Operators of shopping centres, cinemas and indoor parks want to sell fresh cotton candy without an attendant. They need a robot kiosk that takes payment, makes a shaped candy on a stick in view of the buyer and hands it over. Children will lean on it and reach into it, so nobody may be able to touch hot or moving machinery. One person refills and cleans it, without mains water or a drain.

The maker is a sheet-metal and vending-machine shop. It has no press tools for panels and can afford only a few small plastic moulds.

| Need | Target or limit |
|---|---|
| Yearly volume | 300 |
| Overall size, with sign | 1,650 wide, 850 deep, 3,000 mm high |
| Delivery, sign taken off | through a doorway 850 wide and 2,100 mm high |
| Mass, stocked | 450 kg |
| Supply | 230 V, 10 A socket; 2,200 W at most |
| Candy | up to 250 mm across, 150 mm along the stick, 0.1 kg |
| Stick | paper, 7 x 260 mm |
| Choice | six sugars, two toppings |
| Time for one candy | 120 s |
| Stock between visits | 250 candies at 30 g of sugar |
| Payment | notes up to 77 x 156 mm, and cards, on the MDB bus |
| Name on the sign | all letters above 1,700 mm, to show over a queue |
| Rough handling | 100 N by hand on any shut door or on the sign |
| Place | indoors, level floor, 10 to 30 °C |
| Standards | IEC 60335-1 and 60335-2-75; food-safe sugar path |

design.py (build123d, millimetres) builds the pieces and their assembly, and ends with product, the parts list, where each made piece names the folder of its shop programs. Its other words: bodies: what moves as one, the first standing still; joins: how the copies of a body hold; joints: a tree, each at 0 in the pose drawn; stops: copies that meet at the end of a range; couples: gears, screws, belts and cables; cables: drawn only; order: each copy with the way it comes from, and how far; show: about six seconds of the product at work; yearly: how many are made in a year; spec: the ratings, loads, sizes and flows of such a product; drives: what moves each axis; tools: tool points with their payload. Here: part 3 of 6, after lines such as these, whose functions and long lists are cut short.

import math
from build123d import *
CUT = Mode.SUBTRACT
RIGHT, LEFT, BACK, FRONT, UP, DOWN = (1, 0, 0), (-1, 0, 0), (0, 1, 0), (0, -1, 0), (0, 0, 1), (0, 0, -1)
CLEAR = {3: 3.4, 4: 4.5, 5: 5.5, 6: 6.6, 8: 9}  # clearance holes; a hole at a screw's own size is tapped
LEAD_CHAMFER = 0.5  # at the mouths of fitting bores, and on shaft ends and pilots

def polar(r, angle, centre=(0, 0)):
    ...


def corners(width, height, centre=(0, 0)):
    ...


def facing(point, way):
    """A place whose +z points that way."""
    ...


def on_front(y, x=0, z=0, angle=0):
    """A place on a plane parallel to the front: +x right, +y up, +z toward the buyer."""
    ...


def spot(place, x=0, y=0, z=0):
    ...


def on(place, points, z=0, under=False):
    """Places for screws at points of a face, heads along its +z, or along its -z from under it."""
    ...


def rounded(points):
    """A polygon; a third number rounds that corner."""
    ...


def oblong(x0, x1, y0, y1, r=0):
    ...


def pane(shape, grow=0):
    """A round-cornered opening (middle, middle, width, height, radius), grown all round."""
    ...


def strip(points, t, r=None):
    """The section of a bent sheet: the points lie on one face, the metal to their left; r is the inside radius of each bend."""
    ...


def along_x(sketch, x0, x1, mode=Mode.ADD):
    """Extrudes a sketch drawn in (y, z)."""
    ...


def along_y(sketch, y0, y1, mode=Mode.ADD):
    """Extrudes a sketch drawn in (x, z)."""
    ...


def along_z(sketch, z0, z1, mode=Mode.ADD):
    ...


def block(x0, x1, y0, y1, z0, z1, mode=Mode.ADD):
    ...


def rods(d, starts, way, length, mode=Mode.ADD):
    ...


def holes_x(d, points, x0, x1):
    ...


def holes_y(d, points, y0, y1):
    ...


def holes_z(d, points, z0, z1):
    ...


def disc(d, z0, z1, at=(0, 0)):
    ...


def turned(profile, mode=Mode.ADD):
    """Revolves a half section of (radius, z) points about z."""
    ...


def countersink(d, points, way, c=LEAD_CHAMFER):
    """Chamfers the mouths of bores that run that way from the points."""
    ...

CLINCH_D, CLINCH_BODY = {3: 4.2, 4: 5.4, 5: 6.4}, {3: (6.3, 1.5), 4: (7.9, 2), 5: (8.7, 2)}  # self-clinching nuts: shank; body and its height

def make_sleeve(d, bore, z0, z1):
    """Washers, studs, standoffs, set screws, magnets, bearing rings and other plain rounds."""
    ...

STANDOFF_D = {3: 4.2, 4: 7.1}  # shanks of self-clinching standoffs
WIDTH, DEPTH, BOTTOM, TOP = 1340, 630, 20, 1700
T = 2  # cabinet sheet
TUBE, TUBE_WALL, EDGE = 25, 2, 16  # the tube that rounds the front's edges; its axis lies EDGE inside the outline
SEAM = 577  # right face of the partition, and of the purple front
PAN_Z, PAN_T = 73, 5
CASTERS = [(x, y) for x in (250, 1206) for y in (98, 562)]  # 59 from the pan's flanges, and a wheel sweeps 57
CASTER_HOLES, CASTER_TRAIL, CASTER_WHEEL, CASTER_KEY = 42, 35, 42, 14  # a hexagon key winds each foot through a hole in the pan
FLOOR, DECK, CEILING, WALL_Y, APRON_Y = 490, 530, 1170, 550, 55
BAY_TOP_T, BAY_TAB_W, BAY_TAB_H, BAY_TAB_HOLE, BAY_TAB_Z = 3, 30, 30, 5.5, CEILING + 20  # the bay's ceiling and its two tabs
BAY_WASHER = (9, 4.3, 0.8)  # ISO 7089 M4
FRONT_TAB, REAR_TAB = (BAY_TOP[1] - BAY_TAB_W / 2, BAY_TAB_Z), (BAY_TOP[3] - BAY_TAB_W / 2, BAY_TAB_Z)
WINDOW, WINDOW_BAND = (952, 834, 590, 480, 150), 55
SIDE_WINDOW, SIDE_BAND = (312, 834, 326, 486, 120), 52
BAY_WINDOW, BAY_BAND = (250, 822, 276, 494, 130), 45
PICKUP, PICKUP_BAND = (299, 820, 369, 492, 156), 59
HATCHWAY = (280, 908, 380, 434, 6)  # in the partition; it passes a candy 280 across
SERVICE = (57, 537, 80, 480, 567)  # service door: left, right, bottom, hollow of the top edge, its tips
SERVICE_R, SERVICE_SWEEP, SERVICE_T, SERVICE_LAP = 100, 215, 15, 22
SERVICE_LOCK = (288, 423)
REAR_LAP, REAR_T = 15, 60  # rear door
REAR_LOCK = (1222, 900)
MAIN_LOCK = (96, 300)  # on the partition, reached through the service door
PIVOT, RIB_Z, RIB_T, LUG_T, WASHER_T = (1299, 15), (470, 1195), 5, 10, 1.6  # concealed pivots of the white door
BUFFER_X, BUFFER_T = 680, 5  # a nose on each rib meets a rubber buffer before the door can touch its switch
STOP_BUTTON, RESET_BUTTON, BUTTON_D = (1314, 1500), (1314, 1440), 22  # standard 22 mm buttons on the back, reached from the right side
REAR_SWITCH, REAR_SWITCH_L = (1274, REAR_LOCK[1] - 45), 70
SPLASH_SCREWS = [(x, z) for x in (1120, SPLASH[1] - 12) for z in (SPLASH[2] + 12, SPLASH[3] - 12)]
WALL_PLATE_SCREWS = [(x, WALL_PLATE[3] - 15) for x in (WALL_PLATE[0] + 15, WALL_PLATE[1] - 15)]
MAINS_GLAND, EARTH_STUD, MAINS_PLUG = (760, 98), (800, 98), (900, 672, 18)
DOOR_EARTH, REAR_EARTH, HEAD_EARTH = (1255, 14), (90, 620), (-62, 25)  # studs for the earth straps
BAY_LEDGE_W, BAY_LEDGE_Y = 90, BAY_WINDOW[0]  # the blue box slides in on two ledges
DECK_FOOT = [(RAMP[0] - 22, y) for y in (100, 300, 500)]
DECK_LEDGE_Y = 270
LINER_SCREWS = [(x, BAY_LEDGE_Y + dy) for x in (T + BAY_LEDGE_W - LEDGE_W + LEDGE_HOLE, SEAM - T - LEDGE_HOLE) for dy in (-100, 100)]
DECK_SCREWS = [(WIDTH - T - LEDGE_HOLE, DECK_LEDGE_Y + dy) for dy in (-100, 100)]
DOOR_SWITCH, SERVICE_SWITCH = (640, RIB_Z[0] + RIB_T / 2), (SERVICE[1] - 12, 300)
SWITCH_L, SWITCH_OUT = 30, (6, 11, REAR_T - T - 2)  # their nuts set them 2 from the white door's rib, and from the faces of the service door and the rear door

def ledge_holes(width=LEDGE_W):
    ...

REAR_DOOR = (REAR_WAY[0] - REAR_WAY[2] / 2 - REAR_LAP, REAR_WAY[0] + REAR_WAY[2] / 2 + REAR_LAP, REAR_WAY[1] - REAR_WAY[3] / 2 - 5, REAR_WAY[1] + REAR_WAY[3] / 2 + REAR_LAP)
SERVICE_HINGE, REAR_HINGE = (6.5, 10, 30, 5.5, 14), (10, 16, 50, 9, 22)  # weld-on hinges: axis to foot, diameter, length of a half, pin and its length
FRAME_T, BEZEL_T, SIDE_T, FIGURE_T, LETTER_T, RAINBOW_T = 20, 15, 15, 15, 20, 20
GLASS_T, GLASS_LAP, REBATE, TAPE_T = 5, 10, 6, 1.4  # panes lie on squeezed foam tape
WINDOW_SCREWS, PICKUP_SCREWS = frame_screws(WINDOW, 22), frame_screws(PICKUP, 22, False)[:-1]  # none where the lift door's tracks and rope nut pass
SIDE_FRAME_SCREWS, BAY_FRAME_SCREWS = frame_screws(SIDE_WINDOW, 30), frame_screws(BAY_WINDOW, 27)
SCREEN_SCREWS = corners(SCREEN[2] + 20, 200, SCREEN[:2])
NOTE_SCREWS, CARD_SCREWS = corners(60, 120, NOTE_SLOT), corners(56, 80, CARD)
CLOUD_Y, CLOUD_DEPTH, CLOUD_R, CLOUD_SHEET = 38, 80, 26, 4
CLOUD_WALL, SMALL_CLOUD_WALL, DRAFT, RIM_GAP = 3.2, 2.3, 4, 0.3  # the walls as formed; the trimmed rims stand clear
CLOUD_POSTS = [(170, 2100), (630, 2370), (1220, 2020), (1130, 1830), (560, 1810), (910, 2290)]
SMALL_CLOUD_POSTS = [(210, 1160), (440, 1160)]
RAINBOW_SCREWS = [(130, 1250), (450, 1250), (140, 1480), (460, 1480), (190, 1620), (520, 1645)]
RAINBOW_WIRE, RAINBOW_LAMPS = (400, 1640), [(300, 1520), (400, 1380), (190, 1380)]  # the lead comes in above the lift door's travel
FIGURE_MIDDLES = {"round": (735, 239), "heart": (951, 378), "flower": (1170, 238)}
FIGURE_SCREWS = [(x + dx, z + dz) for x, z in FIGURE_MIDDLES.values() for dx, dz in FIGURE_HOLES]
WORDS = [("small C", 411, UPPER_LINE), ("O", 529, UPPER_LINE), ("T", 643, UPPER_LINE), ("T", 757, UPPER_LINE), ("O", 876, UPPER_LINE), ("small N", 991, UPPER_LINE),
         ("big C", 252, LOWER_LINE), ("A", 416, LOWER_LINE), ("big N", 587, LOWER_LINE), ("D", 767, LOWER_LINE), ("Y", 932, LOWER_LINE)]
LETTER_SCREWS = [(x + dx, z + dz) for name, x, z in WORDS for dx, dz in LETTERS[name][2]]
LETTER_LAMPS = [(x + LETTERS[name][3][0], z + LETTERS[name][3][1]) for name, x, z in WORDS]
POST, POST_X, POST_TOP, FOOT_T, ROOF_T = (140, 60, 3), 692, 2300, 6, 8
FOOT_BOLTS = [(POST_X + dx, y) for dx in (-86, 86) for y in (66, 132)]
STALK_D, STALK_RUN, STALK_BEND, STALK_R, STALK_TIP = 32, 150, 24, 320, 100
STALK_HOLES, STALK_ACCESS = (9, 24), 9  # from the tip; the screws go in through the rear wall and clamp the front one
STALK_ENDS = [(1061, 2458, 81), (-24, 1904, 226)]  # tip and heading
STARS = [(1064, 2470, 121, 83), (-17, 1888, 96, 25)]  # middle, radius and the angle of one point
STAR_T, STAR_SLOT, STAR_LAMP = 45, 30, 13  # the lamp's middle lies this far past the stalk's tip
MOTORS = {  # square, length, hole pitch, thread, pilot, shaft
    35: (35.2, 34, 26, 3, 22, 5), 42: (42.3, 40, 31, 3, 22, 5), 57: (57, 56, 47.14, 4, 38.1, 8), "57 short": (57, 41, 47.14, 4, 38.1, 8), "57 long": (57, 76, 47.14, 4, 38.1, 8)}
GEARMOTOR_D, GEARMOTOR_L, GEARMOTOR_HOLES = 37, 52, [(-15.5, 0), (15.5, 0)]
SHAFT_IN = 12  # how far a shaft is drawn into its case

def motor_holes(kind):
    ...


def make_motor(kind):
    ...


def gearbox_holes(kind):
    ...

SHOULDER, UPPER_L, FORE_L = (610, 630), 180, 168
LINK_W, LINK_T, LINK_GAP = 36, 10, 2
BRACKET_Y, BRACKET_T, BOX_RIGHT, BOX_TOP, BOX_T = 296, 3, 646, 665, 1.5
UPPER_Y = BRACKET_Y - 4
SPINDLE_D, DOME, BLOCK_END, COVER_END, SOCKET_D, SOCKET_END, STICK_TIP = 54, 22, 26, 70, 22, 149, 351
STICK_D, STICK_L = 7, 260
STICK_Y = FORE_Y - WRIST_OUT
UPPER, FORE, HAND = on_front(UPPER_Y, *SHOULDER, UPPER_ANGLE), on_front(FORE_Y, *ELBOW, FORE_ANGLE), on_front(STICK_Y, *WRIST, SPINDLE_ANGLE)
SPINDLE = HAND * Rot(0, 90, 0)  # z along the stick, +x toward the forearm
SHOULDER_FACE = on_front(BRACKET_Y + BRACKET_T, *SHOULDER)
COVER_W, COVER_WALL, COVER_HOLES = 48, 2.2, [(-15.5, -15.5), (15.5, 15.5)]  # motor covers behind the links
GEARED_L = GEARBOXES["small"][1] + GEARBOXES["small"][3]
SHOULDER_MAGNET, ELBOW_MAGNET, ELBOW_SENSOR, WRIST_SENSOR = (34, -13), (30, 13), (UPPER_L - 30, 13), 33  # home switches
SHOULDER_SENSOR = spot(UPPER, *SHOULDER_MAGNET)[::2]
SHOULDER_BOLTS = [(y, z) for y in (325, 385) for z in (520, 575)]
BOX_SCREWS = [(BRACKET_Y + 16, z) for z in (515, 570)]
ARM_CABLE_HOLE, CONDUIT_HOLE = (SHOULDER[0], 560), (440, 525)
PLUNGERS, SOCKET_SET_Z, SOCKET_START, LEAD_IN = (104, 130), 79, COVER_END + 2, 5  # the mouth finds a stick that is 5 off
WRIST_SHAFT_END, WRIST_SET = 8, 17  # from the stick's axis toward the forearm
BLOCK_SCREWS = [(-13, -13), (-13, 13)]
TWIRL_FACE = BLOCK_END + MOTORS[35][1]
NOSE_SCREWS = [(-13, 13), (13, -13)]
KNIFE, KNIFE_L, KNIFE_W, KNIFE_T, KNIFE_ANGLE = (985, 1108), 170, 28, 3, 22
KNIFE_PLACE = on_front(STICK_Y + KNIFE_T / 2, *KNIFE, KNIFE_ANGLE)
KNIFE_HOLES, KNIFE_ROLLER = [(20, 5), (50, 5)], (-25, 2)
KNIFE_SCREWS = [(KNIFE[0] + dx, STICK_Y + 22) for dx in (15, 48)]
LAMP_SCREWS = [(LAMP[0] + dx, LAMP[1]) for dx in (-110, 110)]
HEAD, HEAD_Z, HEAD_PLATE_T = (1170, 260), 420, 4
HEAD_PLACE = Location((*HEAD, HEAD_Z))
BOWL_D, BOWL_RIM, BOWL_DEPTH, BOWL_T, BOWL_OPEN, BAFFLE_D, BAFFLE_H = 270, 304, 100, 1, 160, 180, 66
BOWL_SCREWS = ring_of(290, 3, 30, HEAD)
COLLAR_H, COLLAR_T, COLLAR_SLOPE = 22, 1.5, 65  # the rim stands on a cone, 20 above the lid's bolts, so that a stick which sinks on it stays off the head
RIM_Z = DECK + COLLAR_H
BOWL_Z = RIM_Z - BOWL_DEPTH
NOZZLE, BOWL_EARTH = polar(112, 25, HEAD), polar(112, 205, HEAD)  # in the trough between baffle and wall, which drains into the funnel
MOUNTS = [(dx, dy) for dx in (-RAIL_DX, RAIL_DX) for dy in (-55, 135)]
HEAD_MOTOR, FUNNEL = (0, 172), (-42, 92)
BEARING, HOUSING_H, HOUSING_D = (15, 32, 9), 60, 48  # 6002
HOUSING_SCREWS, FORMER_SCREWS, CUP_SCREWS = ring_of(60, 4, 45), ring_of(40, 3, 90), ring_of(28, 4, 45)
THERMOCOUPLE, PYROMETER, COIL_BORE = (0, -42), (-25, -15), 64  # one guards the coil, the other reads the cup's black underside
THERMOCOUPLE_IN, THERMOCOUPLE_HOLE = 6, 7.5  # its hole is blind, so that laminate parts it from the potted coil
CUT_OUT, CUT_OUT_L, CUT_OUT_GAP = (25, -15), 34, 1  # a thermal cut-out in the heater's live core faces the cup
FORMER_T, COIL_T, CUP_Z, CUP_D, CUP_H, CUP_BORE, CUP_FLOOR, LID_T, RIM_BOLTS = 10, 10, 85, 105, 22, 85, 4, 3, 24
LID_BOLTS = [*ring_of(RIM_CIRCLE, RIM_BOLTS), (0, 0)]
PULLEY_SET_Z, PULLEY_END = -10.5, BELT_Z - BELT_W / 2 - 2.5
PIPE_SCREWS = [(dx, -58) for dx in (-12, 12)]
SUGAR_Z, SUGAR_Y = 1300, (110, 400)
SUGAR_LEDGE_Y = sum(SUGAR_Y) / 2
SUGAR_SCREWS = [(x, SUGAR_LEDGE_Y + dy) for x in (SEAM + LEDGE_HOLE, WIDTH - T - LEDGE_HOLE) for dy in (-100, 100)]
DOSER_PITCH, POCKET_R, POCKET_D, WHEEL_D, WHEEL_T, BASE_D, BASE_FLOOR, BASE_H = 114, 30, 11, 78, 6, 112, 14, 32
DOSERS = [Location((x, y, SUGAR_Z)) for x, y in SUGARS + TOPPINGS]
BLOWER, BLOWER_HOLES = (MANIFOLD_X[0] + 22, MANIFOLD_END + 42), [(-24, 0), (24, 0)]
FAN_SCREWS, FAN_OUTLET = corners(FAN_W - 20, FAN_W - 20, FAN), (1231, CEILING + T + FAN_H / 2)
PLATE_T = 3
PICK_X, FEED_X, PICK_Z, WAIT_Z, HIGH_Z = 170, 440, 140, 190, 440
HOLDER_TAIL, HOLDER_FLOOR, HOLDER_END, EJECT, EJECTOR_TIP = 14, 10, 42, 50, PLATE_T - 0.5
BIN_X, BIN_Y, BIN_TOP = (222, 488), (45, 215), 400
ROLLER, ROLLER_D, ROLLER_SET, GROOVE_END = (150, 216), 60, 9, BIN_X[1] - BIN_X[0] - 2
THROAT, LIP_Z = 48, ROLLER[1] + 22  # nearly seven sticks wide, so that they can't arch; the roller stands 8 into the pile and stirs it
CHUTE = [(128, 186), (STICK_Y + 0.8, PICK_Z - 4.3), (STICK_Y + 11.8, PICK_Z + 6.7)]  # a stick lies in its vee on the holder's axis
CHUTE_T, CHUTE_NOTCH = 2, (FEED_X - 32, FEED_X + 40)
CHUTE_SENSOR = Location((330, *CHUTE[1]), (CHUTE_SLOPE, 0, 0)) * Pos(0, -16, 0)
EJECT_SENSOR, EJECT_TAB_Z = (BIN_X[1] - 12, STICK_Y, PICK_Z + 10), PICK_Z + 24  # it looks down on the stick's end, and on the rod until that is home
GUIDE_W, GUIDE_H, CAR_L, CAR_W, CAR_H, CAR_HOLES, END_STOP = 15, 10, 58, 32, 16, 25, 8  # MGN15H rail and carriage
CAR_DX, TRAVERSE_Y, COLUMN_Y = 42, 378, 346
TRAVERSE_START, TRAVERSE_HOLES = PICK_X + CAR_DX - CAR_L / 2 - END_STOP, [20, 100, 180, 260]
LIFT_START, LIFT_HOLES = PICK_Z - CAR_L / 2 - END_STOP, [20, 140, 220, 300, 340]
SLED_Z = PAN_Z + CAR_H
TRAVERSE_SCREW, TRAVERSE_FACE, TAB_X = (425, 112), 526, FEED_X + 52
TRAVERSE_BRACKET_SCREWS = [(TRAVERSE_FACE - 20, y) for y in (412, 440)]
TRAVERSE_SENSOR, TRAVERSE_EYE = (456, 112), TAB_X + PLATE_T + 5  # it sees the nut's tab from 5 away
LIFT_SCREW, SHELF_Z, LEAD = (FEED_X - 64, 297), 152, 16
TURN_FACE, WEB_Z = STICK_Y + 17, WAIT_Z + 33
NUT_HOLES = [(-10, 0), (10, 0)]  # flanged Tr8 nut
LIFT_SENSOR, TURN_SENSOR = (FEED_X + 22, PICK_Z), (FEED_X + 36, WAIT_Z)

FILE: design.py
def make_hopper_front():
    with BuildPart() as p:
        along_x(strip([(ROLLER[0] - THROAT / 2, LIP_Z), (BIN_Y[0] + 6, 305), (BIN_Y[0] + 6, BIN_TOP)], T), *BIN_X)
    return p.part


def make_hopper_rear():
    with BuildPart() as p:
        along_x(strip([(BIN_Y[1] - 6, BIN_TOP), (BIN_Y[1] - 6, 272), (ROLLER[0] + THROAT / 2, LIP_Z)], T), *BIN_X)
    return p.part


def make_chute():
    with BuildPart() as p:
        along_x(strip(CHUTE[::-1], CHUTE_T), *BIN_X)
        with Locations(CHUTE_SENSOR):
            Cylinder(2, 4 * CHUTE_T, mode=CUT)
        with Locations(CHUTE_SENSOR * Pos(sum(CHUTE_NOTCH) / 2 - CHUTE_SENSOR.position.X, 25, 0)):
            Box(CHUTE_NOTCH[1] - CHUTE_NOTCH[0], 60, 60, mode=CUT)
    return p.part


def make_feed_roller():
    """From the left side plate along z; its groove takes one stick a turn, and ends before the journal."""
    length, r = BIN_X[1] - BIN_X[0] + PLATE_T + 3, ROLLER_D / 2
    with BuildPart() as p:
        turned([(3.02, 0.5 + LEAD_CHAMFER), (3.02 + LEAD_CHAMFER, 0.5), (9, 0.5), (9, 2.5), (r, 2.5), (r, length - 1), (r - 1, length), (0, length), (0, 16), (3.02, 16)])
        along_x(rounded([(-4, 0), (4, 0), (4, GROOVE_END + 4, 4), (-4, GROOVE_END + 4, 4)]), -r, STICK_D + 0.6 - r, CUT)
        holes_x(4, [(0, ROLLER_SET)], 0, 14)
        holes_x(4.5, [(0, ROLLER_SET)], 14, r)
    return p.part


def make_ejector():
    """Captive linear stepper; the rod hides in its tail tube."""
    with BuildPart() as p:
        add(make_motor(35))
        disc(16, -32 - EJECT, -MOTORS[35][1])
        holes_z(5.1, [(0, 0)], -30 - EJECT, 2)
        holes_z(9.2, [(0, 0)], -30 - EJECT, -26)
    return p.part


def make_ejector_rod():
    with BuildPart() as p:
        disc(5, -30 - EJECT, EJECTOR_TIP)
        disc(9, -30 - EJECT, -26 - EJECT)
    return p.part


def make_guide_rail(stroke, holes):
    length = stroke + CAR_L + 2 * END_STOP
    with BuildPart() as p:
        block(0, length, -GUIDE_W / 2, GUIDE_W / 2, 0, GUIDE_H)
        for x in (0, length - END_STOP):
            block(x, x + END_STOP, -4, 4, GUIDE_H, GUIDE_H + 4)
        for y in (-GUIDE_W / 2, GUIDE_W / 2 - 1):
            block(0, length, y, y + 1, 6, 8, CUT)
        holes_z(3.5, [(s, 0) for s in holes], 0, GUIDE_H)
        holes_z(6, [(s, 0) for s in holes], GUIDE_H - 4.5, GUIDE_H)
    return p.part


def make_carriage():
    with BuildPart() as p:
        block(-CAR_L / 2, CAR_L / 2, -CAR_W / 2, CAR_W / 2, 4, CAR_H)
        block(-CAR_L / 2, CAR_L / 2, -GUIDE_W / 2 - 0.03, GUIDE_W / 2 + 0.03, 4, GUIDE_H + 0.03, CUT)
        for y in (-GUIDE_W / 2 - 0.03, GUIDE_W / 2 - 0.97):
            block(-CAR_L / 2, CAR_L / 2, y, y + 1, 6.03, 7.97)
        holes_z(3, corners(CAR_HOLES, CAR_HOLES), CAR_H - 5, CAR_H)
    return p.part


def make_lead_screw(length):
    return make_sleeve(8, 0, -SHAFT_IN, length)


def make_lead_nut():
    with BuildPart() as p:
        turned([(4.03, -3.5), (14, -3.5), (14, 0), (5.1, 0), (5.1, 11), (4.03, 11)])
        holes_z(3, NUT_HOLES, -3.5, 0)
    return p.part


def make_lead_stepper(kind):
    with BuildPart() as p:
        add(make_motor(kind))
        holes_z(8.1, [(0, 0)], -SHAFT_IN - 0.1, 1.6)
    return p.part


def make_traverse_bracket():
    x = TRAVERSE_FACE
    with BuildPart() as p:
        along_y(strip([(x - 32, PAN_Z), (x, PAN_Z), (x, TRAVERSE_SCREW[1] + 24)], PLATE_T), TRAVERSE_SCREW[0] - 24, TRAVERSE_SENSOR[0] + 10)
        holes_z(CLEAR[4], TRAVERSE_BRACKET_SCREWS, PAN_Z, PAN_Z + PLATE_T)
        holes_x(MOTORS[42][4] + 0.3, [TRAVERSE_SCREW], x - PLATE_T, x)
        holes_x(CLEAR[3], corners(MOTORS[42][2], MOTORS[42][2], TRAVERSE_SCREW), x - PLATE_T, x)
        holes_x(4, [TRAVERSE_SENSOR], x - PLATE_T, x)
    return p.part


COLUMN_X, COLUMN_TOP = (LIFT_SCREW[0] - 32, FEED_X + CAR_DX + 20), FLOOR - 10


def make_column():
    with BuildPart() as p:
        along_x(strip([(COLUMN_Y, COLUMN_TOP), (COLUMN_Y, SLED_Z), (TRAVERSE_SENSOR[0] + 14, SLED_Z)], PLATE_T), *COLUMN_X)
        for x, inward in zip(COLUMN_X, (FEED_X - 25, FEED_X + 25)):
            along_y(rounded([(x, SHELF_Z + 20), (inward, COLUMN_TOP), (x, COLUMN_TOP)]), COLUMN_Y, COLUMN_Y + PLATE_T, CUT)
        holes_z(CLEAR[3], corners(CAR_HOLES, CAR_HOLES, (FEED_X + CAR_DX, TRAVERSE_Y)), SLED_Z, SLED_Z + PLATE_T)
        holes_y(3, [(FEED_X, LIFT_START + s) for s in LIFT_HOLES], COLUMN_Y, COLUMN_Y + PLATE_T)
        holes_y(4, [LIFT_SENSOR], COLUMN_Y, COLUMN_Y + PLATE_T)
    return p.part


def make_shelf():
    x, y = LIFT_SCREW
    with BuildPart() as p:
        along_z(rounded([(x - 30, COLUMN_Y), (x - 30, y - 31, 4), (x + 30, y - 31, 4), (x + 30, COLUMN_Y)]), SHELF_Z, SHELF_Z + PLATE_T)
        holes_z(MOTORS[57][4] + 0.3, [LIFT_SCREW], SHELF_Z, SHELF_Z + PLATE_T)
        holes_z(CLEAR[4], corners(MOTORS[57][2], MOTORS[57][2], LIFT_SCREW), SHELF_Z, SHELF_Z + PLATE_T)
    return p.part


def make_nut_tab():
    y, z = TRAVERSE_SCREW
    with BuildPart() as p:
        along_x(rounded([(y - 18, SLED_Z + PLATE_T), (y + 38, SLED_Z + PLATE_T), (y + 38, z + 15, 4), (y - 18, z + 15, 4)]), TAB_X, TAB_X + PLATE_T)
        holes_x(10.4, [TRAVERSE_SCREW], TAB_X, TAB_X + PLATE_T)
        holes_x(CLEAR[3], [(y + dy, z) for dy, _ in NUT_HOLES], TAB_X, TAB_X + PLATE_T)
    return p.part


def make_lift_slide():
    rear, front, top = COLUMN_Y - CAR_H, TURN_FACE - PLATE_T, WEB_Z + PLATE_T
    x, y = LIFT_SCREW
    with BuildPart() as p:
        along_x(strip([(rear, WAIT_Z - 20), (rear, top), (front, top), (front, WAIT_Z - 30)], PLATE_T), FEED_X - 30, FEED_X + 44)
        along_z(oblong(x - 16, FEED_X, y - 16, y + 16, 4), WEB_Z, top)
        holes_z(10.4, [LIFT_SCREW], WEB_Z, top)
        holes_z(CLEAR[3], [(x + dx, y) for dx, _ in NUT_HOLES], WEB_Z, top)
        holes_y(CLEAR[3], corners(CAR_HOLES, CAR_HOLES, (FEED_X, WAIT_Z)), rear - PLATE_T, rear)
        holes_y(MOTORS[57][4] + 0.3, [(FEED_X, WAIT_Z)], front, TURN_FACE)
        holes_y(CLEAR[4], corners(MOTORS[57][2], MOTORS[57][2], (FEED_X, WAIT_Z)), front, TURN_FACE)
        holes_y(4, [TURN_SENSOR], front, TURN_FACE)
    return p.part


def make_holder():
    """The stick only stands in it, so that the arm's socket takes it away."""
    r, bore = SOCKET_D / 2, STICK_D / 2 + 0.1
    with BuildPart() as p:
        turned([(0, -HOLDER_TAIL), (r - 0.5, -HOLDER_TAIL), (r, 0.5 - HOLDER_TAIL), (r, HOLDER_END - 1), (r - 1, HOLDER_END), (bore + 3, HOLDER_END), (bore, HOLDER_END - 3), (bore, HOLDER_FLOOR), (0, HOLDER_FLOOR)])
        holes_y(8.02, [(0, 0)], -r, r)
        countersink(8.02, [(0, r, 0)], FRONT, 2.5 * LEAD_CHAMFER)
        holes_z(4, [(0, 0)], -HOLDER_TAIL, 0)
    return p.part


# ---------------------------------------------------------------- lift doors: x across, y up, z out of their wall into the bay
PANEL_Z, PANEL_T, TRACK_L, TRACK_STUD = 4, 5, 1000, 11
TRACK_HOLES = [-450, -150, 150, 450]
WINCH_Y, DRUM_X, SHEAVE_X, DRUM_D, DRUM_FLANGE, WINCH_PLATE = 1615, 105, 14, 28, 36, 18
ROPE_D, ROPE_Z = 1.2, 13.3
ROPE_R = (DRUM_D + ROPE_D) / 2
WINCH_STUDS, WORM_HOLES = [(x, 38) for x in (10, 115)], [(x, y) for x in (-9, 24) for y in (-9, 9)]
DOOR_PLAY, TRACK_H = 2, 11.5  # at each edge of a panel, which laps 8 into its track
# A sprung solenoid bolt under the bay's ceiling stands over the top of each shut door, the outer one's by a horn.
BOLT_X, BOLT_D, BOLT_STROKE, BOLT_CASE, BOLT_GAP, DOOR_TOP, HORN_W = -140, 8, 10, (14, 69), 3, 1138, 60
BOLT_Y, BOLT_HOLES, BOLT_WIRE = DOOR_TOP + BOLT_GAP + BOLT_D / 2, (28, 60), 44
DOOR_MAGNET = (6, 40)  # from the edge and the top of a panel; a switch on the track finds it at each end of the travel
CURTAIN_Z = (600, 1020)  # light curtain behind the outer door
# The arm serves from inside the chamber: the inner door shuts over the stick, which alone passes its slot.
SERVE_Z, STICK_SLOT = 712, 10


class LiftDoor:
    def __init__(self, place, wall, width, bottom, height, lift, track, slot=None):
        self.place, self.width, self.bottom, self.height, self.lift, self.slot = place, width, bottom, height, lift, slot
        self.tracks = [place * Location((side * width / 2, track + TRACK_L / 2, 0), (0, 0, 90 - 90 * side)) for side in (1, -1)]
        self.winch = place * Pos(0, WINCH_Y, 0)
        self.track_studs = [t * Pos(TRACK_STUD, y, 0) for t in self.tracks for y in TRACK_HOLES]
        self.winch_studs = [self.winch * Pos(x, y, 0) for x, y in WINCH_STUDS]
        self.stop_places = [place * Pos(-90, y, 0) for y in (bottom - STANDOFF_D[4] / 2, bottom + height + lift + STANDOFF_D[4] / 2)]
        self.studs = [(spot(at)[wall], spot(at)[2]) for at in self.track_studs + self.winch_studs]
        self.stops = [(spot(at)[wall], spot(at)[2]) for at in self.stop_places]
        self.anchor = place * Pos(0, bottom + height - 12, PANEL_Z + PANEL_T)
        self.bolt = place * Pos(BOLT_X, BOLT_Y, 0)
        self.magnet = (width / 2 - DOOR_MAGNET[0], height - DOOR_MAGNET[1])
        self.limits = [place * Pos(width / 2 - 2, bottom + self.magnet[1] + up, TRACK_H) for up in (0, lift)]


OUTER_DOOR = LiftDoor(Plane((PICKUP[0], T, 0), LEFT, BACK).location, 0, 398, 560, 525, 490, 555)
INNER_DOOR = LiftDoor(Plane((SEAM - T, HATCHWAY[0], 0), FRONT, LEFT).location, 1, 400, 678, 460, 445, 600, HATCHWAY[0] - STICK_Y)
LIFT_DOORS = (OUTER_DOOR, INNER_DOOR)
BOLT_SCREWS = [spot(door.bolt, z=z)[:2] for door in LIFT_DOORS for z in BOLT_HOLES]
BOLT_WIRES = [spot(door.bolt, z=BOLT_WIRE)[:2] for door in LIFT_DOORS]
CURTAINS = [OUTER_DOOR.place * Pos(side * (OUTER_DOOR.width / 2 - 1), sum(CURTAIN_Z) / 2, TRACK_H) for side in (1, -1)]
TRACK_SECTION = [(-8, 0), (19, 0), (19, 2.5), (DOOR_PLAY + 2.5, 2.5), (DOOR_PLAY + 2.5, TRACK_H), (-8, TRACK_H), (-8, PANEL_Z + PANEL_T + 0.5), (DOOR_PLAY, PANEL_Z + PANEL_T + 0.5), (DOOR_PLAY, PANEL_Z - 0.5), (-8, PANEL_Z - 0.5)]


def make_lift_panel(door):
    half, high, horn = door.width / 2, door.height, DOOR_TOP - door.bottom
    bottom, top = [(-half, 0, 4), (half, 0, 4)], [(half, high, 4), (-half, high, 4)]
    if door.slot:
        left, right, deep = door.slot - STICK_SLOT / 2, door.slot + STICK_SLOT / 2, SERVE_Z + STICK_SLOT - door.bottom
        bottom[1:1] = [(left, 0, 8), (left, deep, 4), (right, deep, 4), (right, 0, 8)]
    if horn > high:
        top[1:1] = [(BOLT_X + HORN_W / 2, high, 6), (BOLT_X + HORN_W / 2, horn, 4), (BOLT_X - HORN_W / 2, horn, 4), (BOLT_X - HORN_W / 2, high, 6)]
    with BuildPart() as p:
        along_z(rounded(bottom + top), 0, PANEL_T)
        holes_z(CLEAR[4], [(0, door.height - 12)], 0, PANEL_T)
        holes_z(4.1, [door.magnet], 0, PANEL_T)
    return p.part

def make_bolt_case():
    front, rear = BOLT_CASE
    top = CEILING - BOLT_Y
    with BuildPart() as p:
        along_z(oblong(-14, 14, -9, top, 2), front, rear)
        holes_z(BOLT_D + 0.1, [(0, 0)], front, front + 5)
        holes_z(BOLT_D + 3.1, [(0, 0)], front + 5, front + 25 + BOLT_STROKE)
        holes_y(4, [(0, z) for z in BOLT_HOLES], top - 8, top)
    return p.part


def make_bolt():
    front = BOLT_CASE[0]
    with BuildPart() as p:
        turned([(0, PANEL_Z - 1), (BOLT_D / 2 - 0.5, PANEL_Z - 1), (BOLT_D / 2, PANEL_Z - 0.5), (BOLT_D / 2, front + 5), (BOLT_D / 2 + 1.5, front + 5), (BOLT_D / 2 + 1.5, front + 25), (0, front + 25)])
    return p.part


def make_track_sensor(length):
    """A limit switch, or one bar of the light curtain."""
    with BuildPart() as p:
        along_z(pane((0, 0, 10, length, 1)), 0, 6)
    return p.part


def make_track():
    with BuildPart() as p:
        along_y(rounded(TRACK_SECTION), -TRACK_L / 2, TRACK_L / 2)
        holes_z(CLEAR[4], [(TRACK_STUD, y) for y in TRACK_HOLES], 0, 3)
    return p.part


def make_winch_bracket():
    """Its web lies 1 mm over the drum and 2.5 mm over the sheave, so that the rope can't jump off."""
    web, face = DRUM_FLANGE / 2 + 1, WINCH_PLATE + PLATE_T
    with BuildPart() as p:
        along_x(strip([(-18, face), (web + PLATE_T, face), (web + PLATE_T, PLATE_T), (48, PLATE_T)][::-1], PLATE_T), -8, DRUM_X + 36)
        holes_z(CLEAR[4], WINCH_STUDS, 0, PLATE_T)
        holes_z(6, [(SHEAVE_X, 0)], WINCH_PLATE, face)
        holes_z(9, [(DRUM_X, 0)], WINCH_PLATE, face)
        holes_z(CLEAR[3], [(DRUM_X + x, y) for x, y in WORM_HOLES], WINCH_PLATE, face)
    return p.part


def make_worm_motor():
    with BuildPart() as p:
        along_z(oblong(-15, 31, -16, 16, 3), -22, 0)
        rods(24, [(31, 0, -12.5)], RIGHT, 32)
        holes_z(3, WORM_HOLES, -7, 0)
        holes_z(6.1, [(0, 0)], -SHAFT_IN - 0.1, 0)
    return p.part


DRUM_Z = (5.5, 17.5)  # from the motor's face
ROPE_END = (0, DRUM_D / 2 + 1.3)  # a crimped sleeve holds the rope behind this hole


def make_drum():
    z0, z1 = DRUM_Z
    r, flange = DRUM_D / 2, DRUM_FLANGE / 2
    with BuildPart() as p:
        turned([(3.01, z0 + LEAD_CHAMFER), (3.01 + LEAD_CHAMFER, z0), (flange, z0), (flange, z0 + 1.5), (r, z0 + 1.5), (r, z1 - 1.5), (flange, z1 - 1.5), (flange, z1), (3.01, z1)])
        holes_x(4, [(0, (z0 + z1) / 2)], 0, r)
        holes_z(2, [ROPE_END], z1 - 1.5, z1)
    return p.part


def make_sheave():
    r, flange = DRUM_D / 2, DRUM_FLANGE / 2 - 1.5
    with BuildPart() as p:
        turned([(4.05, 0.2), (flange, 0.2), (flange, 2.5), (r, 2.5), (r, 5.5), (flange, 5.5), (flange, 7.8), (4.05, 7.8)])
    return p.part


# ---------------------------------------------------------------- electrical panel behind the rear door: x and y as seen from the rear
PANEL_W, PANEL_H, PANEL_OFF = 560, 750, 16
PANEL = Plane((1200, WALL_Y + T + PANEL_OFF, 440), LEFT, BACK).location
PANEL_HOLES = [(x, y) for x in (40, PANEL_W - 40) for y in (-14, PANEL_H + 14)]  # the panel is wired on the bench, and screwed to the back wall
PANEL_SCREWS = [spot(PANEL, *at)[::2] for at in PANEL_HOLES]
DRIVER_SIZES = {"large": (118, 34, 76), "small": (96, 28, 57)}
DRIVER_KINDS = ["large", "small", "small", "small", "small", "large", "small", "large"]  # numbered from the bottom
DRIVERS = [(kind, 45 + DRIVER_SIZES[kind][0] / 2, 278 + 40 * k) for k, kind in enumerate(DRIVER_KINDS)]
BOARDS = {"relay": (108, 632, 126, 100), "computer": (262, 625, 146, 102), "control": (262, 400, 146, 190), "guard": (400, 630, 66, 92), "induction": (450, 490, 160, 110)}
BOARD_T, BOARD_Z, BOARD_EDGE, BOARD_R, BOARD_HOLE = 1.6, 6, 5, 2, 3.2
MID_POSTS, PLUG_PITCH, PAIR_PITCH = {"control": [(-50, 26), (50, -14)]}, 7, 10
PLUGS = {  # middles of the boards' connectors, and their heights where they are drawn
    "relay": {"supply": (-56, -31), "loads": (-57, 20), "returns": (-57, -11), "control": (57, 0)},
    "control": {"supply": (-50, -87), "drivers": (-66, -15), "relays": (-66, 55), "computer": (-45, 88), "sensors": (66, 35), "doors": (65, -60), "head": (45, -88),
                "switches": (16, 88), "pyrometer": (66, -3), "solenoids": (65, -32), "guard": (27, -88), "stop": (-10, -88)},
    "guard": {"thermocouple": (17, 35), "supply": (-22, -29), "contact": (23, -29)},
    "computer": {"supply": (-53, 44, 11), "USB": (-13, 44, 14), "HDMI": (18, 45, 6), "serial": (0, -46, 6)},
    "induction": {"mains": (-70, -20), "enable": (-70, 25), "coil": (68, -35), "sensor": (68, 35)}}
BOXES = {"24 V": (130, 120, 225, 124, 35), "12 V": (335, 120, 159, 97, 30), "head": (430, 330, 110, 70, 34),
         "12 V fuses": (262, 535, 130, 50, 30), "24 V fuses": (430, 400, 110, 50, 30), "MDB": (522, 330, 64, 70, 25)}
DIN_RAIL, SAFETY_RAIL, DIN_L = (492, 120), (497, 625), 110
DUCT_W, DUCT_H = 30, 40
DUCTS = {"long": [(285, 235, 0), (285, 708, 0)], "short": [(20, 470, 90)]}
DUCT_L = {"long": 480, "short": 420}


def board_holes(name, centred=False):
    x, y, w, h = BOARDS[name]
    x, y = (0, 0) if centred else (x, y)
    return [*corners(w - 2 * BOARD_EDGE, h - 2 * BOARD_EDGE, (x, y)), *[(x + dx, y + dy) for dx, dy in MID_POSTS.get(name, [])]]


BOARD_POSTS = [h for name in BOARDS for h in board_holes(name)]
UNIT_SCREWS = [(x + i * (DRIVER_SIZES[kind][0] / 2 - 4), y) for kind, x, y in DRIVERS for i in (-1, 1)] + [(x + i * (w / 2 - 4), y) for x, y, w, *_ in BOXES.values() for i in (-1, 1)]
DIN_SCREWS = [(x + i * (DIN_L / 2 - 6), y) for x, y in (DIN_RAIL, SAFETY_RAIL) for i in (-1, 1)]


def make_panel():
    with BuildPart() as p:
        along_x(strip([(PANEL_H + 22, T - PANEL_OFF), (PANEL_H, T - PANEL_OFF), (PANEL_H, 0), (0, 0), (0, T - PANEL_OFF), (-22, T - PANEL_OFF)], T), 0, PANEL_W)
        holes_z(STANDOFF_D[3], BOARD_POSTS, -T, 0)
        holes_z(CLINCH_D[3], UNIT_SCREWS + DIN_SCREWS, -T, 0)
        holes_z(CLEAR[5], PANEL_HOLES, -PANEL_OFF, T - PANEL_OFF)
    return p.part


def flanged_box(w, h, high):
    block(-w / 2, w / 2, -h / 2, h / 2, 0, 2)
    block(8 - w / 2, w / 2 - 8, -h / 2, h / 2, 2, high)
    holes_z(CLEAR[3], [(4 - w / 2, 0), (w / 2 - 4, 0)], 0, 2)


def make_driver(kind):
    w, h, high = DRIVER_SIZES[kind]
    with BuildPart() as p:
        flanged_box(w, h, high)
        for z in range(8, high - 6, 7):
            block(-w / 2, w / 2, -h / 2, 8 - h / 2, z, z + 4, CUT)
        with Locations((0, -5, high + 1)), GridLocations(2.5, 1, 8 if kind == "large" else 6, 1):  # setting switches
            Box(1.5, 5, 2)
    return p.part


def make_driver_plugs():
    """Two six-way screw plugs: supply and motor on the left, signals on the right."""
    with BuildPart() as p:
        block(-38, 38, 0, 10, 0, 3)
        for x in (-38, 7):
            block(x, x + 31, 0, 10, 3, 14)
    return p.part


def make_box(name):
    with BuildPart() as p:
        flanged_box(*BOXES[name][2:])
    return p.part


def make_board(name):
    _, _, w, h = BOARDS[name]
    with BuildPart() as p:
        along_z(pane((0, 0, w, h, BOARD_R)), 0, BOARD_T)
        holes_z(BOARD_HOLE, board_holes(name, True), 0, BOARD_T)
    return p.part


def make_computer():
    with BuildPart() as p:
        add(make_board("computer"))
        for x0, x1, y0, y1, high in ((-55, -25, -22, 8, 4), (-10, 14, -12, 12, 2), (-58, -48, 36, 51, 11), (-40, -26, 37, 51, 14), (-20, -6, 37, 51, 14), (10, 26, 39, 51, 6), (-60, 50, -49, -43, 6)):
            block(x0, x1, y0, y1, BOARD_T, BOARD_T + high)
    return p.part


def make_induction_board():
    """Its own two fans blow into the heat sink; their blades are drawn flat"""
    sink_top, fan, fan_t, fans = 36, 40, 10, [(-40, 27.5), (0, 27.5)]
    with BuildPart() as p:
        add(make_board("induction"))
        block(-60, 20, 10, 45, BOARD_T, 12)
        for x in range(-60, 20, 6):
            block(x, x + 2, 10, 45, 12, sink_top)
        for at in fans:
            along_z(pane((*at, fan, fan, 3)), sink_top, sink_top + fan_t)
            holes_z(fan - 3, [at], sink_top, sink_top + fan_t)
            disc(fan / 2, sink_top, sink_top + fan_t, at)
            with Locations((*at, sink_top + fan_t / 2)), PolarLocations(fan / 2 - 7, 7):
                Box(9, 1, fan_t - 2)
        block(-60, -25, -40, -20, BOARD_T, 28)
        block(-15, 20, -40, -20, BOARD_T, 28)
        disc(34, BOARD_T, 20, (50, 0))
    return p.part


def make_din_rail():
    """EN 60715, 35 x 7.5."""
    with BuildPart() as p:
        along_x(rounded([(-17.5, 7.5), (-17.5, 6.5), (-13.5, 6.5), (-13.5, 0), (13.5, 0), (13.5, 6.5), (17.5, 6.5), (17.5, 7.5), (12.5, 7.5), (12.5, 1), (-12.5, 1), (-12.5, 7.5)]), -DIN_L / 2, DIN_L / 2)
        holes_z(CLEAR[3], [(6 - DIN_L / 2, 0), (DIN_L / 2 - 6, 0)], 0, 1)
    return p.part


def make_din_unit():
    """A two-pole modular device on the 35 mm rail."""
    with BuildPart() as p:
        along_x(rounded([(-41, 3), (-17, 3), (-17, 6.5), (-17.5, 6.5), (-17.5, 7.5), (17.5, 7.5), (17.5, 6.5), (17, 6.5), (17, 3), (41, 3), (41, 50), (22, 50), (22, 68), (-22, 68), (-22, 50), (-41, 50)]), -18, 18)
        block(-14, 14, -4, 4, 68, 76)
    return p.part


def make_duct(kind):
    half = DUCT_L[kind] / 2
    with BuildPart() as p:
        block(-half, half, -DUCT_W / 2, DUCT_W / 2, 0, DUCT_H)
        block(-half, half, 1.5 - DUCT_W / 2, DUCT_W / 2 - 1.5, 1.5, DUCT_H, CUT)
        with Locations((0, 0, 24)), GridLocations(20, 1, int(half / 10) - 1, 1):
            Box(8, DUCT_W, 24, mode=CUT)
    return p.part


def make_mains_plug():
    """CEE 7/7, along z from its cord's end."""
    with BuildPart() as p:
        turned([(0, 0), (7, 0), (9, 22), (18, 36), (18, 56), (0, 56)])
        rods(4.8, [(dx, 0, 56) for dx in (-9.5, 9.5)], UP, 19)
    return p.part


def make_gland():
    with BuildPart() as p:
        turned([(5, -8), (8, -8), (8, 0), (10.5, 0), (10.5, 20), (7.6, 25), (5, 25)])
    return p.part


# ---------------------------------------------------------------- places
def at_x(points, x, way):
    return [facing((x, y, z), way) for y, z in points]


def at_y(points, y, way):
    return [facing((x, y, z), way) for x, z in points]


def at_z(points, z, way=UP):
    return [facing((x, y, z), way) for x, y in points]


def radial(place, z, tip, length):
    """A set screw along the +x of a place, with its point at the radius tip."""
    return place * Location((tip + length, 0, z), (0, 90, 0))


FACE = on_front(0)
RIGHT_SIDE, LEFT_SIDE = Plane.YZ.offset(WIDTH).location, Plane.YZ.location
SIGN, SIGN_FACE, STAR_Y = on_front(CLOUD_Y), CLOUD_Y - CLOUD_DEPTH, CLOUD_Y + T + STAR_SLOT
STALKS = [on_front(CLOUD_Y + T + STALK_D / 2, *end) * Rot(180, 0, 0) for end in STALK_ENDS]
STAR_PLACES = [on_front(STAR_Y, x, z) for x, z, *_ in STARS]
LETTER_PLACES = [on_front(SIGN_FACE, x, z) for _, x, z in WORDS]
LAMPS = ([on_front(SIGN_FACE, *at) for at in LETTER_LAMPS] + [on_front(STAR_Y, *polar(STAR_LAMP, heading, (x, z))) for x, z, heading in STALK_ENDS]
         + [on_front(0, *at) for at in (*RAINBOW_LAMPS, *FIGURE_MIDDLES.values())])
LEDGES = [Location((WIDTH - T, DECK_LEDGE_Y, DECK - T), (0, 0, 180)), Location((WIDTH - T, SUGAR_LEDGE_Y, SUGAR_Z - T), (0, 0, 180)), Location((SEAM, SUGAR_LEDGE_Y, SUGAR_Z - T)),
          Location((SEAM - T, BAY_LEDGE_Y, FLOOR - T), (0, 0, 180))]
BAY_LEDGE, EYELET_T = Pos(T, BAY_LEDGE_Y, FLOOR - T), 0.8
REAR = Plane((0, DEPTH + REAR_T, 0), LEFT, BACK).location
SERVICE_AXIS, REAR_AXIS = (SERVICE[0] - SERVICE_HINGE[0], -SERVICE_HINGE[0]), (REAR_DOOR[0] - REAR_HINGE[0], DEPTH + REAR_HINGE[0])
SERVICE_HINGES, REAR_HINGES = [Pos(*SERVICE_AXIS, z) for z in (230, 480)], [Pos(*REAR_AXIS, z) for z in (400, 1350)]
SHORT_LOCK, LONG_LOCK = SERVICE_T + T + 0.5, REAR_T + T + 0.5
LOCKS = [on_front(-SERVICE_T, *SERVICE_LOCK), Plane((SEAM - T, *MAIN_LOCK), FRONT, LEFT).location, REAR * Pos(-REAR_LOCK[0], REAR_LOCK[1], 0)]
CAMS = [lock * Location((0, 0, -length - 0.2), (0, 0, angle)) for lock, length, angle in zip(LOCKS, (SHORT_LOCK, SHORT_LOCK, LONG_LOCK), (0, 0, 90))]
ELBOW_SEAT, WRIST_SEAT, TWIRL_SEAT = UPPER * Pos(UPPER_L, 0, 0), FORE * Pos(FORE_L, 0, 0), SPINDLE * Pos(0, 0, TWIRL_FACE)
SHOULDER_OUT, ELBOW_OUT = BRACKET_Y + BRACKET_T - UPPER_Y, LINK_T + LINK_GAP
HEAD_SEAT, CUP = HEAD_PLACE * Location((*HEAD_MOTOR, 0), (180, 0, 0)), HEAD_PLACE * Pos(0, 0, CUP_Z)
BEARINGS = [HEAD_PLACE * Pos(0, 0, z) for z in (0, HOUSING_H - BEARING[2])]
FEED_SEAT, ROLLER_PLACE = (Plane((x, *ROLLER), BACK, RIGHT).location for x in (BIN_X[0] - PLATE_T, BIN_X[0]))
EJECTOR_SEAT = Plane((BIN_X[1] + PLATE_T, STICK_Y, PICK_Z), BACK, LEFT).location
TRAVERSE_RAIL, LIFT_RAIL = Location((TRAVERSE_START, TRAVERSE_Y, PAN_Z)), Plane((FEED_X, COLUMN_Y, LIFT_START), UP, FRONT).location
TRAVERSE_CAR, LIFT_CAR = Location((FEED_X + CAR_DX, TRAVERSE_Y, PAN_Z)), LIFT_RAIL * Pos(WAIT_Z - LIFT_START, 0, 0)
TRAVERSE_SEAT, TRAVERSE_NUT = (Plane((x, *TRAVERSE_SCREW), BACK, LEFT).location for x in (TRAVERSE_FACE, TAB_X + PLATE_T))
LIFT_SEAT, LIFT_NUT, TURN_SEAT = Location((*LIFT_SCREW, SHELF_Z)), Location((*LIFT_SCREW, WEB_Z)), on_front(TURN_FACE, FEED_X, WAIT_Z, -90)
WORM_SEATS = [door.winch * Location((DRUM_X, 0, WINCH_PLATE + PLATE_T), (180, 0, 0)) for door in LIFT_DOORS]
SHEAVES = [door.winch * Location((SHEAVE_X, 0, WINCH_PLATE), (180, 0, 0)) for door in LIFT_DOORS]
STICK_SENSORS = [facing(EJECT_SENSOR, DOWN), CHUTE_SENSOR, facing((TRAVERSE_EYE, *TRAVERSE_SENSOR), LEFT),
                 facing((LIFT_SENSOR[0], COLUMN_Y - 6, LIFT_SENSOR[1]), FRONT), facing((TURN_SENSOR[0], TURN_FACE - PLATE_T - 1, TURN_SENSOR[1]), FRONT)]
HOME_SENSORS = [facing((SHOULDER_SENSOR[0], UPPER_Y + 1.5, SHOULDER_SENSOR[1]), FRONT), UPPER * Pos(*ELBOW_SENSOR, LINK_T), FORE * Pos(FORE_L + WRIST_SENSOR, 0, LINK_T)]
MAGNETS = [UPPER * Pos(*SHOULDER_MAGNET, 0), FORE * Pos(*ELBOW_MAGNET, 0), radial(SPINDLE, WRIST_SENSOR, SPINDLE_D / 2 - 2.5, 0)]
DOOR_MAGNETS = [door.place * Pos(door.magnet[0], door.bottom + door.magnet[1], PANEL_Z + PANEL_T - 2) for door in LIFT_DOORS]
PROBES = [HEAD_PLACE * Pos(*at, z) for at, z in ((THERMOCOUPLE, HOUSING_H + THERMOCOUPLE_IN), (PYROMETER, HOUSING_H + FORMER_T), (CUT_OUT, CUP_Z - CUT_OUT_GAP))]
SETTING_BLOCKS = [face * Pos(x + dx, z - h / 2 - GLASS_LAP, back) for face, (x, z, _, h, _), back, offsets in
                  ((FACE, WINDOW, 0, (-120, 120)), (RIGHT_SIDE, SIDE_WINDOW, 0, (-32, 32)), (LEFT_SIDE, BAY_WINDOW, -GLASS_T, (0,))) for dx in offsets]
BUFFERS = at_y([(BUFFER_X, z + RIB_T / 2) for z in RIB_Z], APRON_Y - T, BACK)
BUTTONS, ARM_SOCKET = at_y([STOP_BUTTON, RESET_BUTTON], DEPTH, BACK), facing((BOX_RIGHT, *CONDUIT_HOLE), RIGHT)
CASTER_PLACES = [Location((x, y, 0), (0, 0, 180 * (y > DEPTH / 2))) for x, y in CASTERS]
DROP_SPIGOTS = [at * Pos(0, POCKET_R, 0) for at in DOSERS]
DOOR_SWITCHES = [facing((x, y - out, z), FRONT) for (x, z), y, out in zip((DOOR_SWITCH, SERVICE_SWITCH), (APRON_Y - T, 0), SWITCH_OUT[:2])]
DOOR_SWITCHES += at_y([REAR_SWITCH], DEPTH + SWITCH_OUT[2], BACK)
EARTH_POINTS = [(facing((EARTH_STUD[0], DEPTH, EARTH_STUD[1]), FRONT), T), (HEAD_PLACE * Pos(*HEAD_EARTH, -HEAD_PLATE_T), HEAD_PLATE_T), (Pos(*DOOR_EARTH, RIB_Z[1]), RIB_T),
                (facing((REAR_EARTH[0], DEPTH + REAR_T, REAR_EARTH[1]), FRONT), T), (facing((*BOWL_EARTH, BOWL_Z + BOWL_T), DOWN), BOWL_T)]  # frame, head, white door, rear door, bowl: the stud's flush end, and the sheet's thickness
BOARD_PLACES = {name: PANEL * Pos(x, y, BOARD_Z) for name, (x, y, *_) in BOARDS.items()}


def behind(sensors, *depths):
    """Where the lock nuts of sensors bear."""
    return [at * Location((0, 0, -depth), (180, 0, 0)) for at, depth in zip(sensors, depths)]


# every screw, stud and nut by its job: its standard, and its places with +z the way it is drawn out
# Those of the arm, the head's drive, the handler and the door pivots go in with thread locker; those in acrylic go in dry.
FASTENERS = {
    "Caster screw": ("ISO4762 M5x12", at_z([h for c in CASTERS for h in corners(CASTER_HOLES, CASTER_HOLES, c)], PAN_Z)),
    "Ledge nut": ("CLINCH M4", [at for ledge in LEDGES for at in on(ledge, ledge_holes(), -T, True)] + on(BAY_LEDGE, ledge_holes(BAY_LEDGE_W), -T, True)),
    "Floor nut": ("CLINCH M4", at_z(DECK_FOOT, FLOOR - T, DOWN)),
    "Wall nut": ("CLINCH M4", at_y(SPLASH_SCREWS + WALL_PLATE_SCREWS, WALL_Y + T, BACK)),
    "Panel seat nut": ("CLINCH M5", at_y(PANEL_SCREWS, WALL_Y, FRONT)),
    "Shell nut": ("CLINCH M4", at_x(BAY_FRAME_SCREWS, T, RIGHT)),
    "Ceiling nut": ("CLINCH M4", at_z(KNIFE_SCREWS + LAMP_SCREWS, CEILING + T)),
    "Shoulder nut": ("CLINCH M5", at_x(SHOULDER_BOLTS, SEAM + BRACKET_T, RIGHT)),
    "Box nut": ("CLINCH M4", at_x(BOX_SCREWS, BOX_RIGHT - BOX_T - BRACKET_T, LEFT)),
    "Knife nut": ("CLINCH M4", on(KNIFE_PLACE, KNIFE_HOLES, -T, True)),
    "Bowl nut": ("CLINCH M3", at_z(BOWL_SCREWS, RIM_Z - COLLAR_T, DOWN)),
    "Panel nut": ("CLINCH M3", on(PANEL, UNIT_SCREWS + DIN_SCREWS, -T, True)),
    "Partition nut": ("CLINCH M4", at_x([REAR_TAB], SEAM, RIGHT)),
    "Liner screw": ("ISO7380 M4x8", at_z(LINER_SCREWS, FLOOR)),
    "Bay tab stud": ("STUD M4x10", at_y([FRONT_TAB], 0, BACK)),
    "Bay tab nut": ("ISO4032 M4", at_y([FRONT_TAB], T + BAY_TOP_T + BAY_WASHER[2], BACK)),
    "Bay tab screw": ("ISO7380 M4x8", at_x([REAR_TAB], SEAM - T - BAY_TOP_T, LEFT)),
    "Deck screw": ("ISO7380 M4x8", at_z(DECK_FOOT, FLOOR + T) + at_z(DECK_SCREWS, DECK)),
    "Wall screw": ("ISO7380 M4x8", at_y(SPLASH_SCREWS, WALL_Y - T, FRONT) + at_y(WALL_PLATE_SCREWS, WALL_Y - 3, FRONT)),
    "Door trim screw": ("ISO7380 M4x10", at_y(WINDOW_SCREWS + NOTE_SCREWS + CARD_SCREWS + FIGURE_SCREWS, T, BACK)),
    "Screen screw": ("ISO7380 M4x12", at_y(SCREEN_SCREWS, T + 2, BACK)),
    "Pickup trim screw": ("ISO7380 M4x10", at_y(PICKUP_SCREWS + RAINBOW_SCREWS, T, BACK)),
    "Small cloud screw": ("ISO7380 M4x10", at_y(SMALL_CLOUD_POSTS, T, BACK)),
    "Side frame screw": ("ISO7380 M4x10", at_x(SIDE_FRAME_SCREWS, WIDTH - T, LEFT)),
    "Bay frame screw": ("ISO7380 M4x20", at_x(BAY_FRAME_SCREWS, -SIDE_T, LEFT)),
    "Letter screw": ("ISO7045 M4x12", at_y(LETTER_SCREWS, SIGN_FACE + CLOUD_WALL, BACK)),
    "Cloud screw": ("ISO7380 M4x12", at_y(CLOUD_POSTS, CLOUD_Y + T, BACK)),
    "Star screw": ("ISO4762 M4x12", [at * Pos(-s, 0, -math.sqrt((STALK_D / 2 - TUBE_WALL) ** 2 - 3.5**2)) for at in STALKS for s in STALK_HOLES]),
    "Foot bolt": ("ISO4762 M8x16", at_z(FOOT_BOLTS, TOP + FOOT_T)),
    "Shoulder bolt": ("ISO7380 M5x8", at_x(SHOULDER_BOLTS, SEAM - T, LEFT)),
    "Box screw": ("ISO7380 M4x8", at_x(BOX_SCREWS, BOX_RIGHT, RIGHT)),
    "Shoulder motor screw": ("ISO7380 M5x10", on(SHOULDER_FACE, gearbox_holes("large"), BRACKET_T)),
    "Shoulder cap screw": ("ISO4762 M4x12", on(UPPER, [(0, 0)], LINK_T + 3)),
    "Elbow cap screw": ("ISO4762 M3x12", on(FORE, [(0, 0)], LINK_T + 3)),
    "Elbow motor screw": ("ISO4762 M3x12", on(ELBOW_SEAT, gearbox_holes("small"), LINK_T - 3.2)),
    "Wrist motor screw": ("ISO4762 M3x12", on(WRIST_SEAT, gearbox_holes("small"), LINK_T - 3.2)),
    "Cover screw": ("ISO7045 M3x8", [at for seat in (ELBOW_SEAT, WRIST_SEAT) for at in on(seat, COVER_HOLES, -GEARED_L - COVER_WALL, True)]),
    "Block set screw": ("ISO4026 M4x8", on(SPINDLE, [(WRIST_SET, 0)], 11.5)),
    "Block screw": ("ISO4762 M3x35", on(SPINDLE, BLOCK_SCREWS, -4, True)),
    "Nose screw": ("ISO4762 M3x10", on(SPINDLE, NOSE_SCREWS, TWIRL_FACE + 4)),
    "Socket set screw": ("ISO4026 M4x8", [radial(SPINDLE, SOCKET_SET_Z, 2, 8)]),
    "Home sensor nut": ("ISO4032 M4", behind(HOME_SENSORS, BRACKET_Y + BRACKET_T - UPPER_Y - 1.5, LINK_T, LINK_T)),
    "Stick sensor nut": ("ISO4032 M4", behind(STICK_SENSORS, EJECT_TAB_Z + PLATE_T - EJECT_SENSOR[2], CHUTE_T, TRAVERSE_FACE - TRAVERSE_EYE, 6 + PLATE_T, 1 + PLATE_T)),
    "Probe nut": ("ISO4032 M4", on(HEAD_PLACE, [THERMOCOUPLE, PYROMETER, CUT_OUT], HOUSING_H, True)),
    "Knife screw": ("ISO7380 M4x8", on(KNIFE_PLACE, KNIFE_HOLES, KNIFE_T)),
    "Knife roller screw": ("ISO7380 M4x20", on(KNIFE_PLACE, [KNIFE_ROLLER], KNIFE_T + 12.4)),
    "Knife roller nut": ("ISO4032 M4", on(KNIFE_PLACE, [KNIFE_ROLLER], 0, True)),
    "Nozzle nut": ("ISO4035 M6x0.75", at_z([NOZZLE], BOWL_Z, DOWN)),
    "Switch nut": ("ISO4035 M8x1", [at * Location((0, 0, -out - T * inside), (180 * inside, 0, 0)) for at, out in zip(DOOR_SWITCHES, SWITCH_OUT) for inside in (0, 1)]),
    "Ceiling screw": ("ISO7380 M4x6", at_z(KNIFE_SCREWS + LAMP_SCREWS, CEILING - T, DOWN)),
    "Filter screw": ("ISO7380 M4x20", at_z(FAN_SCREWS, CEILING - 10, DOWN)),
    "Mount nut": ("ISO4032 M6", on(HEAD_PLACE, MOUNTS)),
    "Housing screw": ("ISO4762 M4x10", on(HEAD_PLACE, HOUSING_SCREWS, 6)),
    "Former screw": ("ISO4762 M3x16", on(HEAD_PLACE, FORMER_SCREWS, HOUSING_H + FORMER_T)),

    "Cup screw": ("ISO4762 M4x12", on(CUP, CUP_SCREWS, CUP_FLOOR + 2)),
    "Rim bolt": ("ISO4017 M3x8", on(CUP, LID_BOLTS, CUP_H + LID_T)),
    "Head motor screw": ("ISO7380 M4x10", on(HEAD_SEAT, motor_holes(57), HEAD_PLATE_T)),
    "Spindle set screw": ("ISO4026 M4x6", [radial(HEAD_PLACE, PULLEY_SET_Z, BEARING[0] / 2, 6)]),
    "Pulley set screw": ("ISO4026 M4x8", [radial(HEAD_SEAT, -PULLEY_SET_Z, 3.5, 8)]),
    "Pipe screw": ("ISO7380 M4x6", on(HEAD_PLACE, PIPE_SCREWS, -HEAD_PLATE_T - T, True)),
    "Bowl screw": ("ISO7380 M3x6", at_z(BOWL_SCREWS, RIM_Z + BOWL_T)),
    "Sugar deck screw": ("ISO7380 M4x8", at_z(SUGAR_SCREWS, SUGAR_Z)),
    "Blower screw": ("ISO7380 M4x8", on(Location((*BLOWER, SUGAR_Z)), BLOWER_HOLES)),
    "Doser screw": ("ISO4762 M3x8", [at for doser in DOSERS for at in on(doser, GEARMOTOR_HOLES)]),
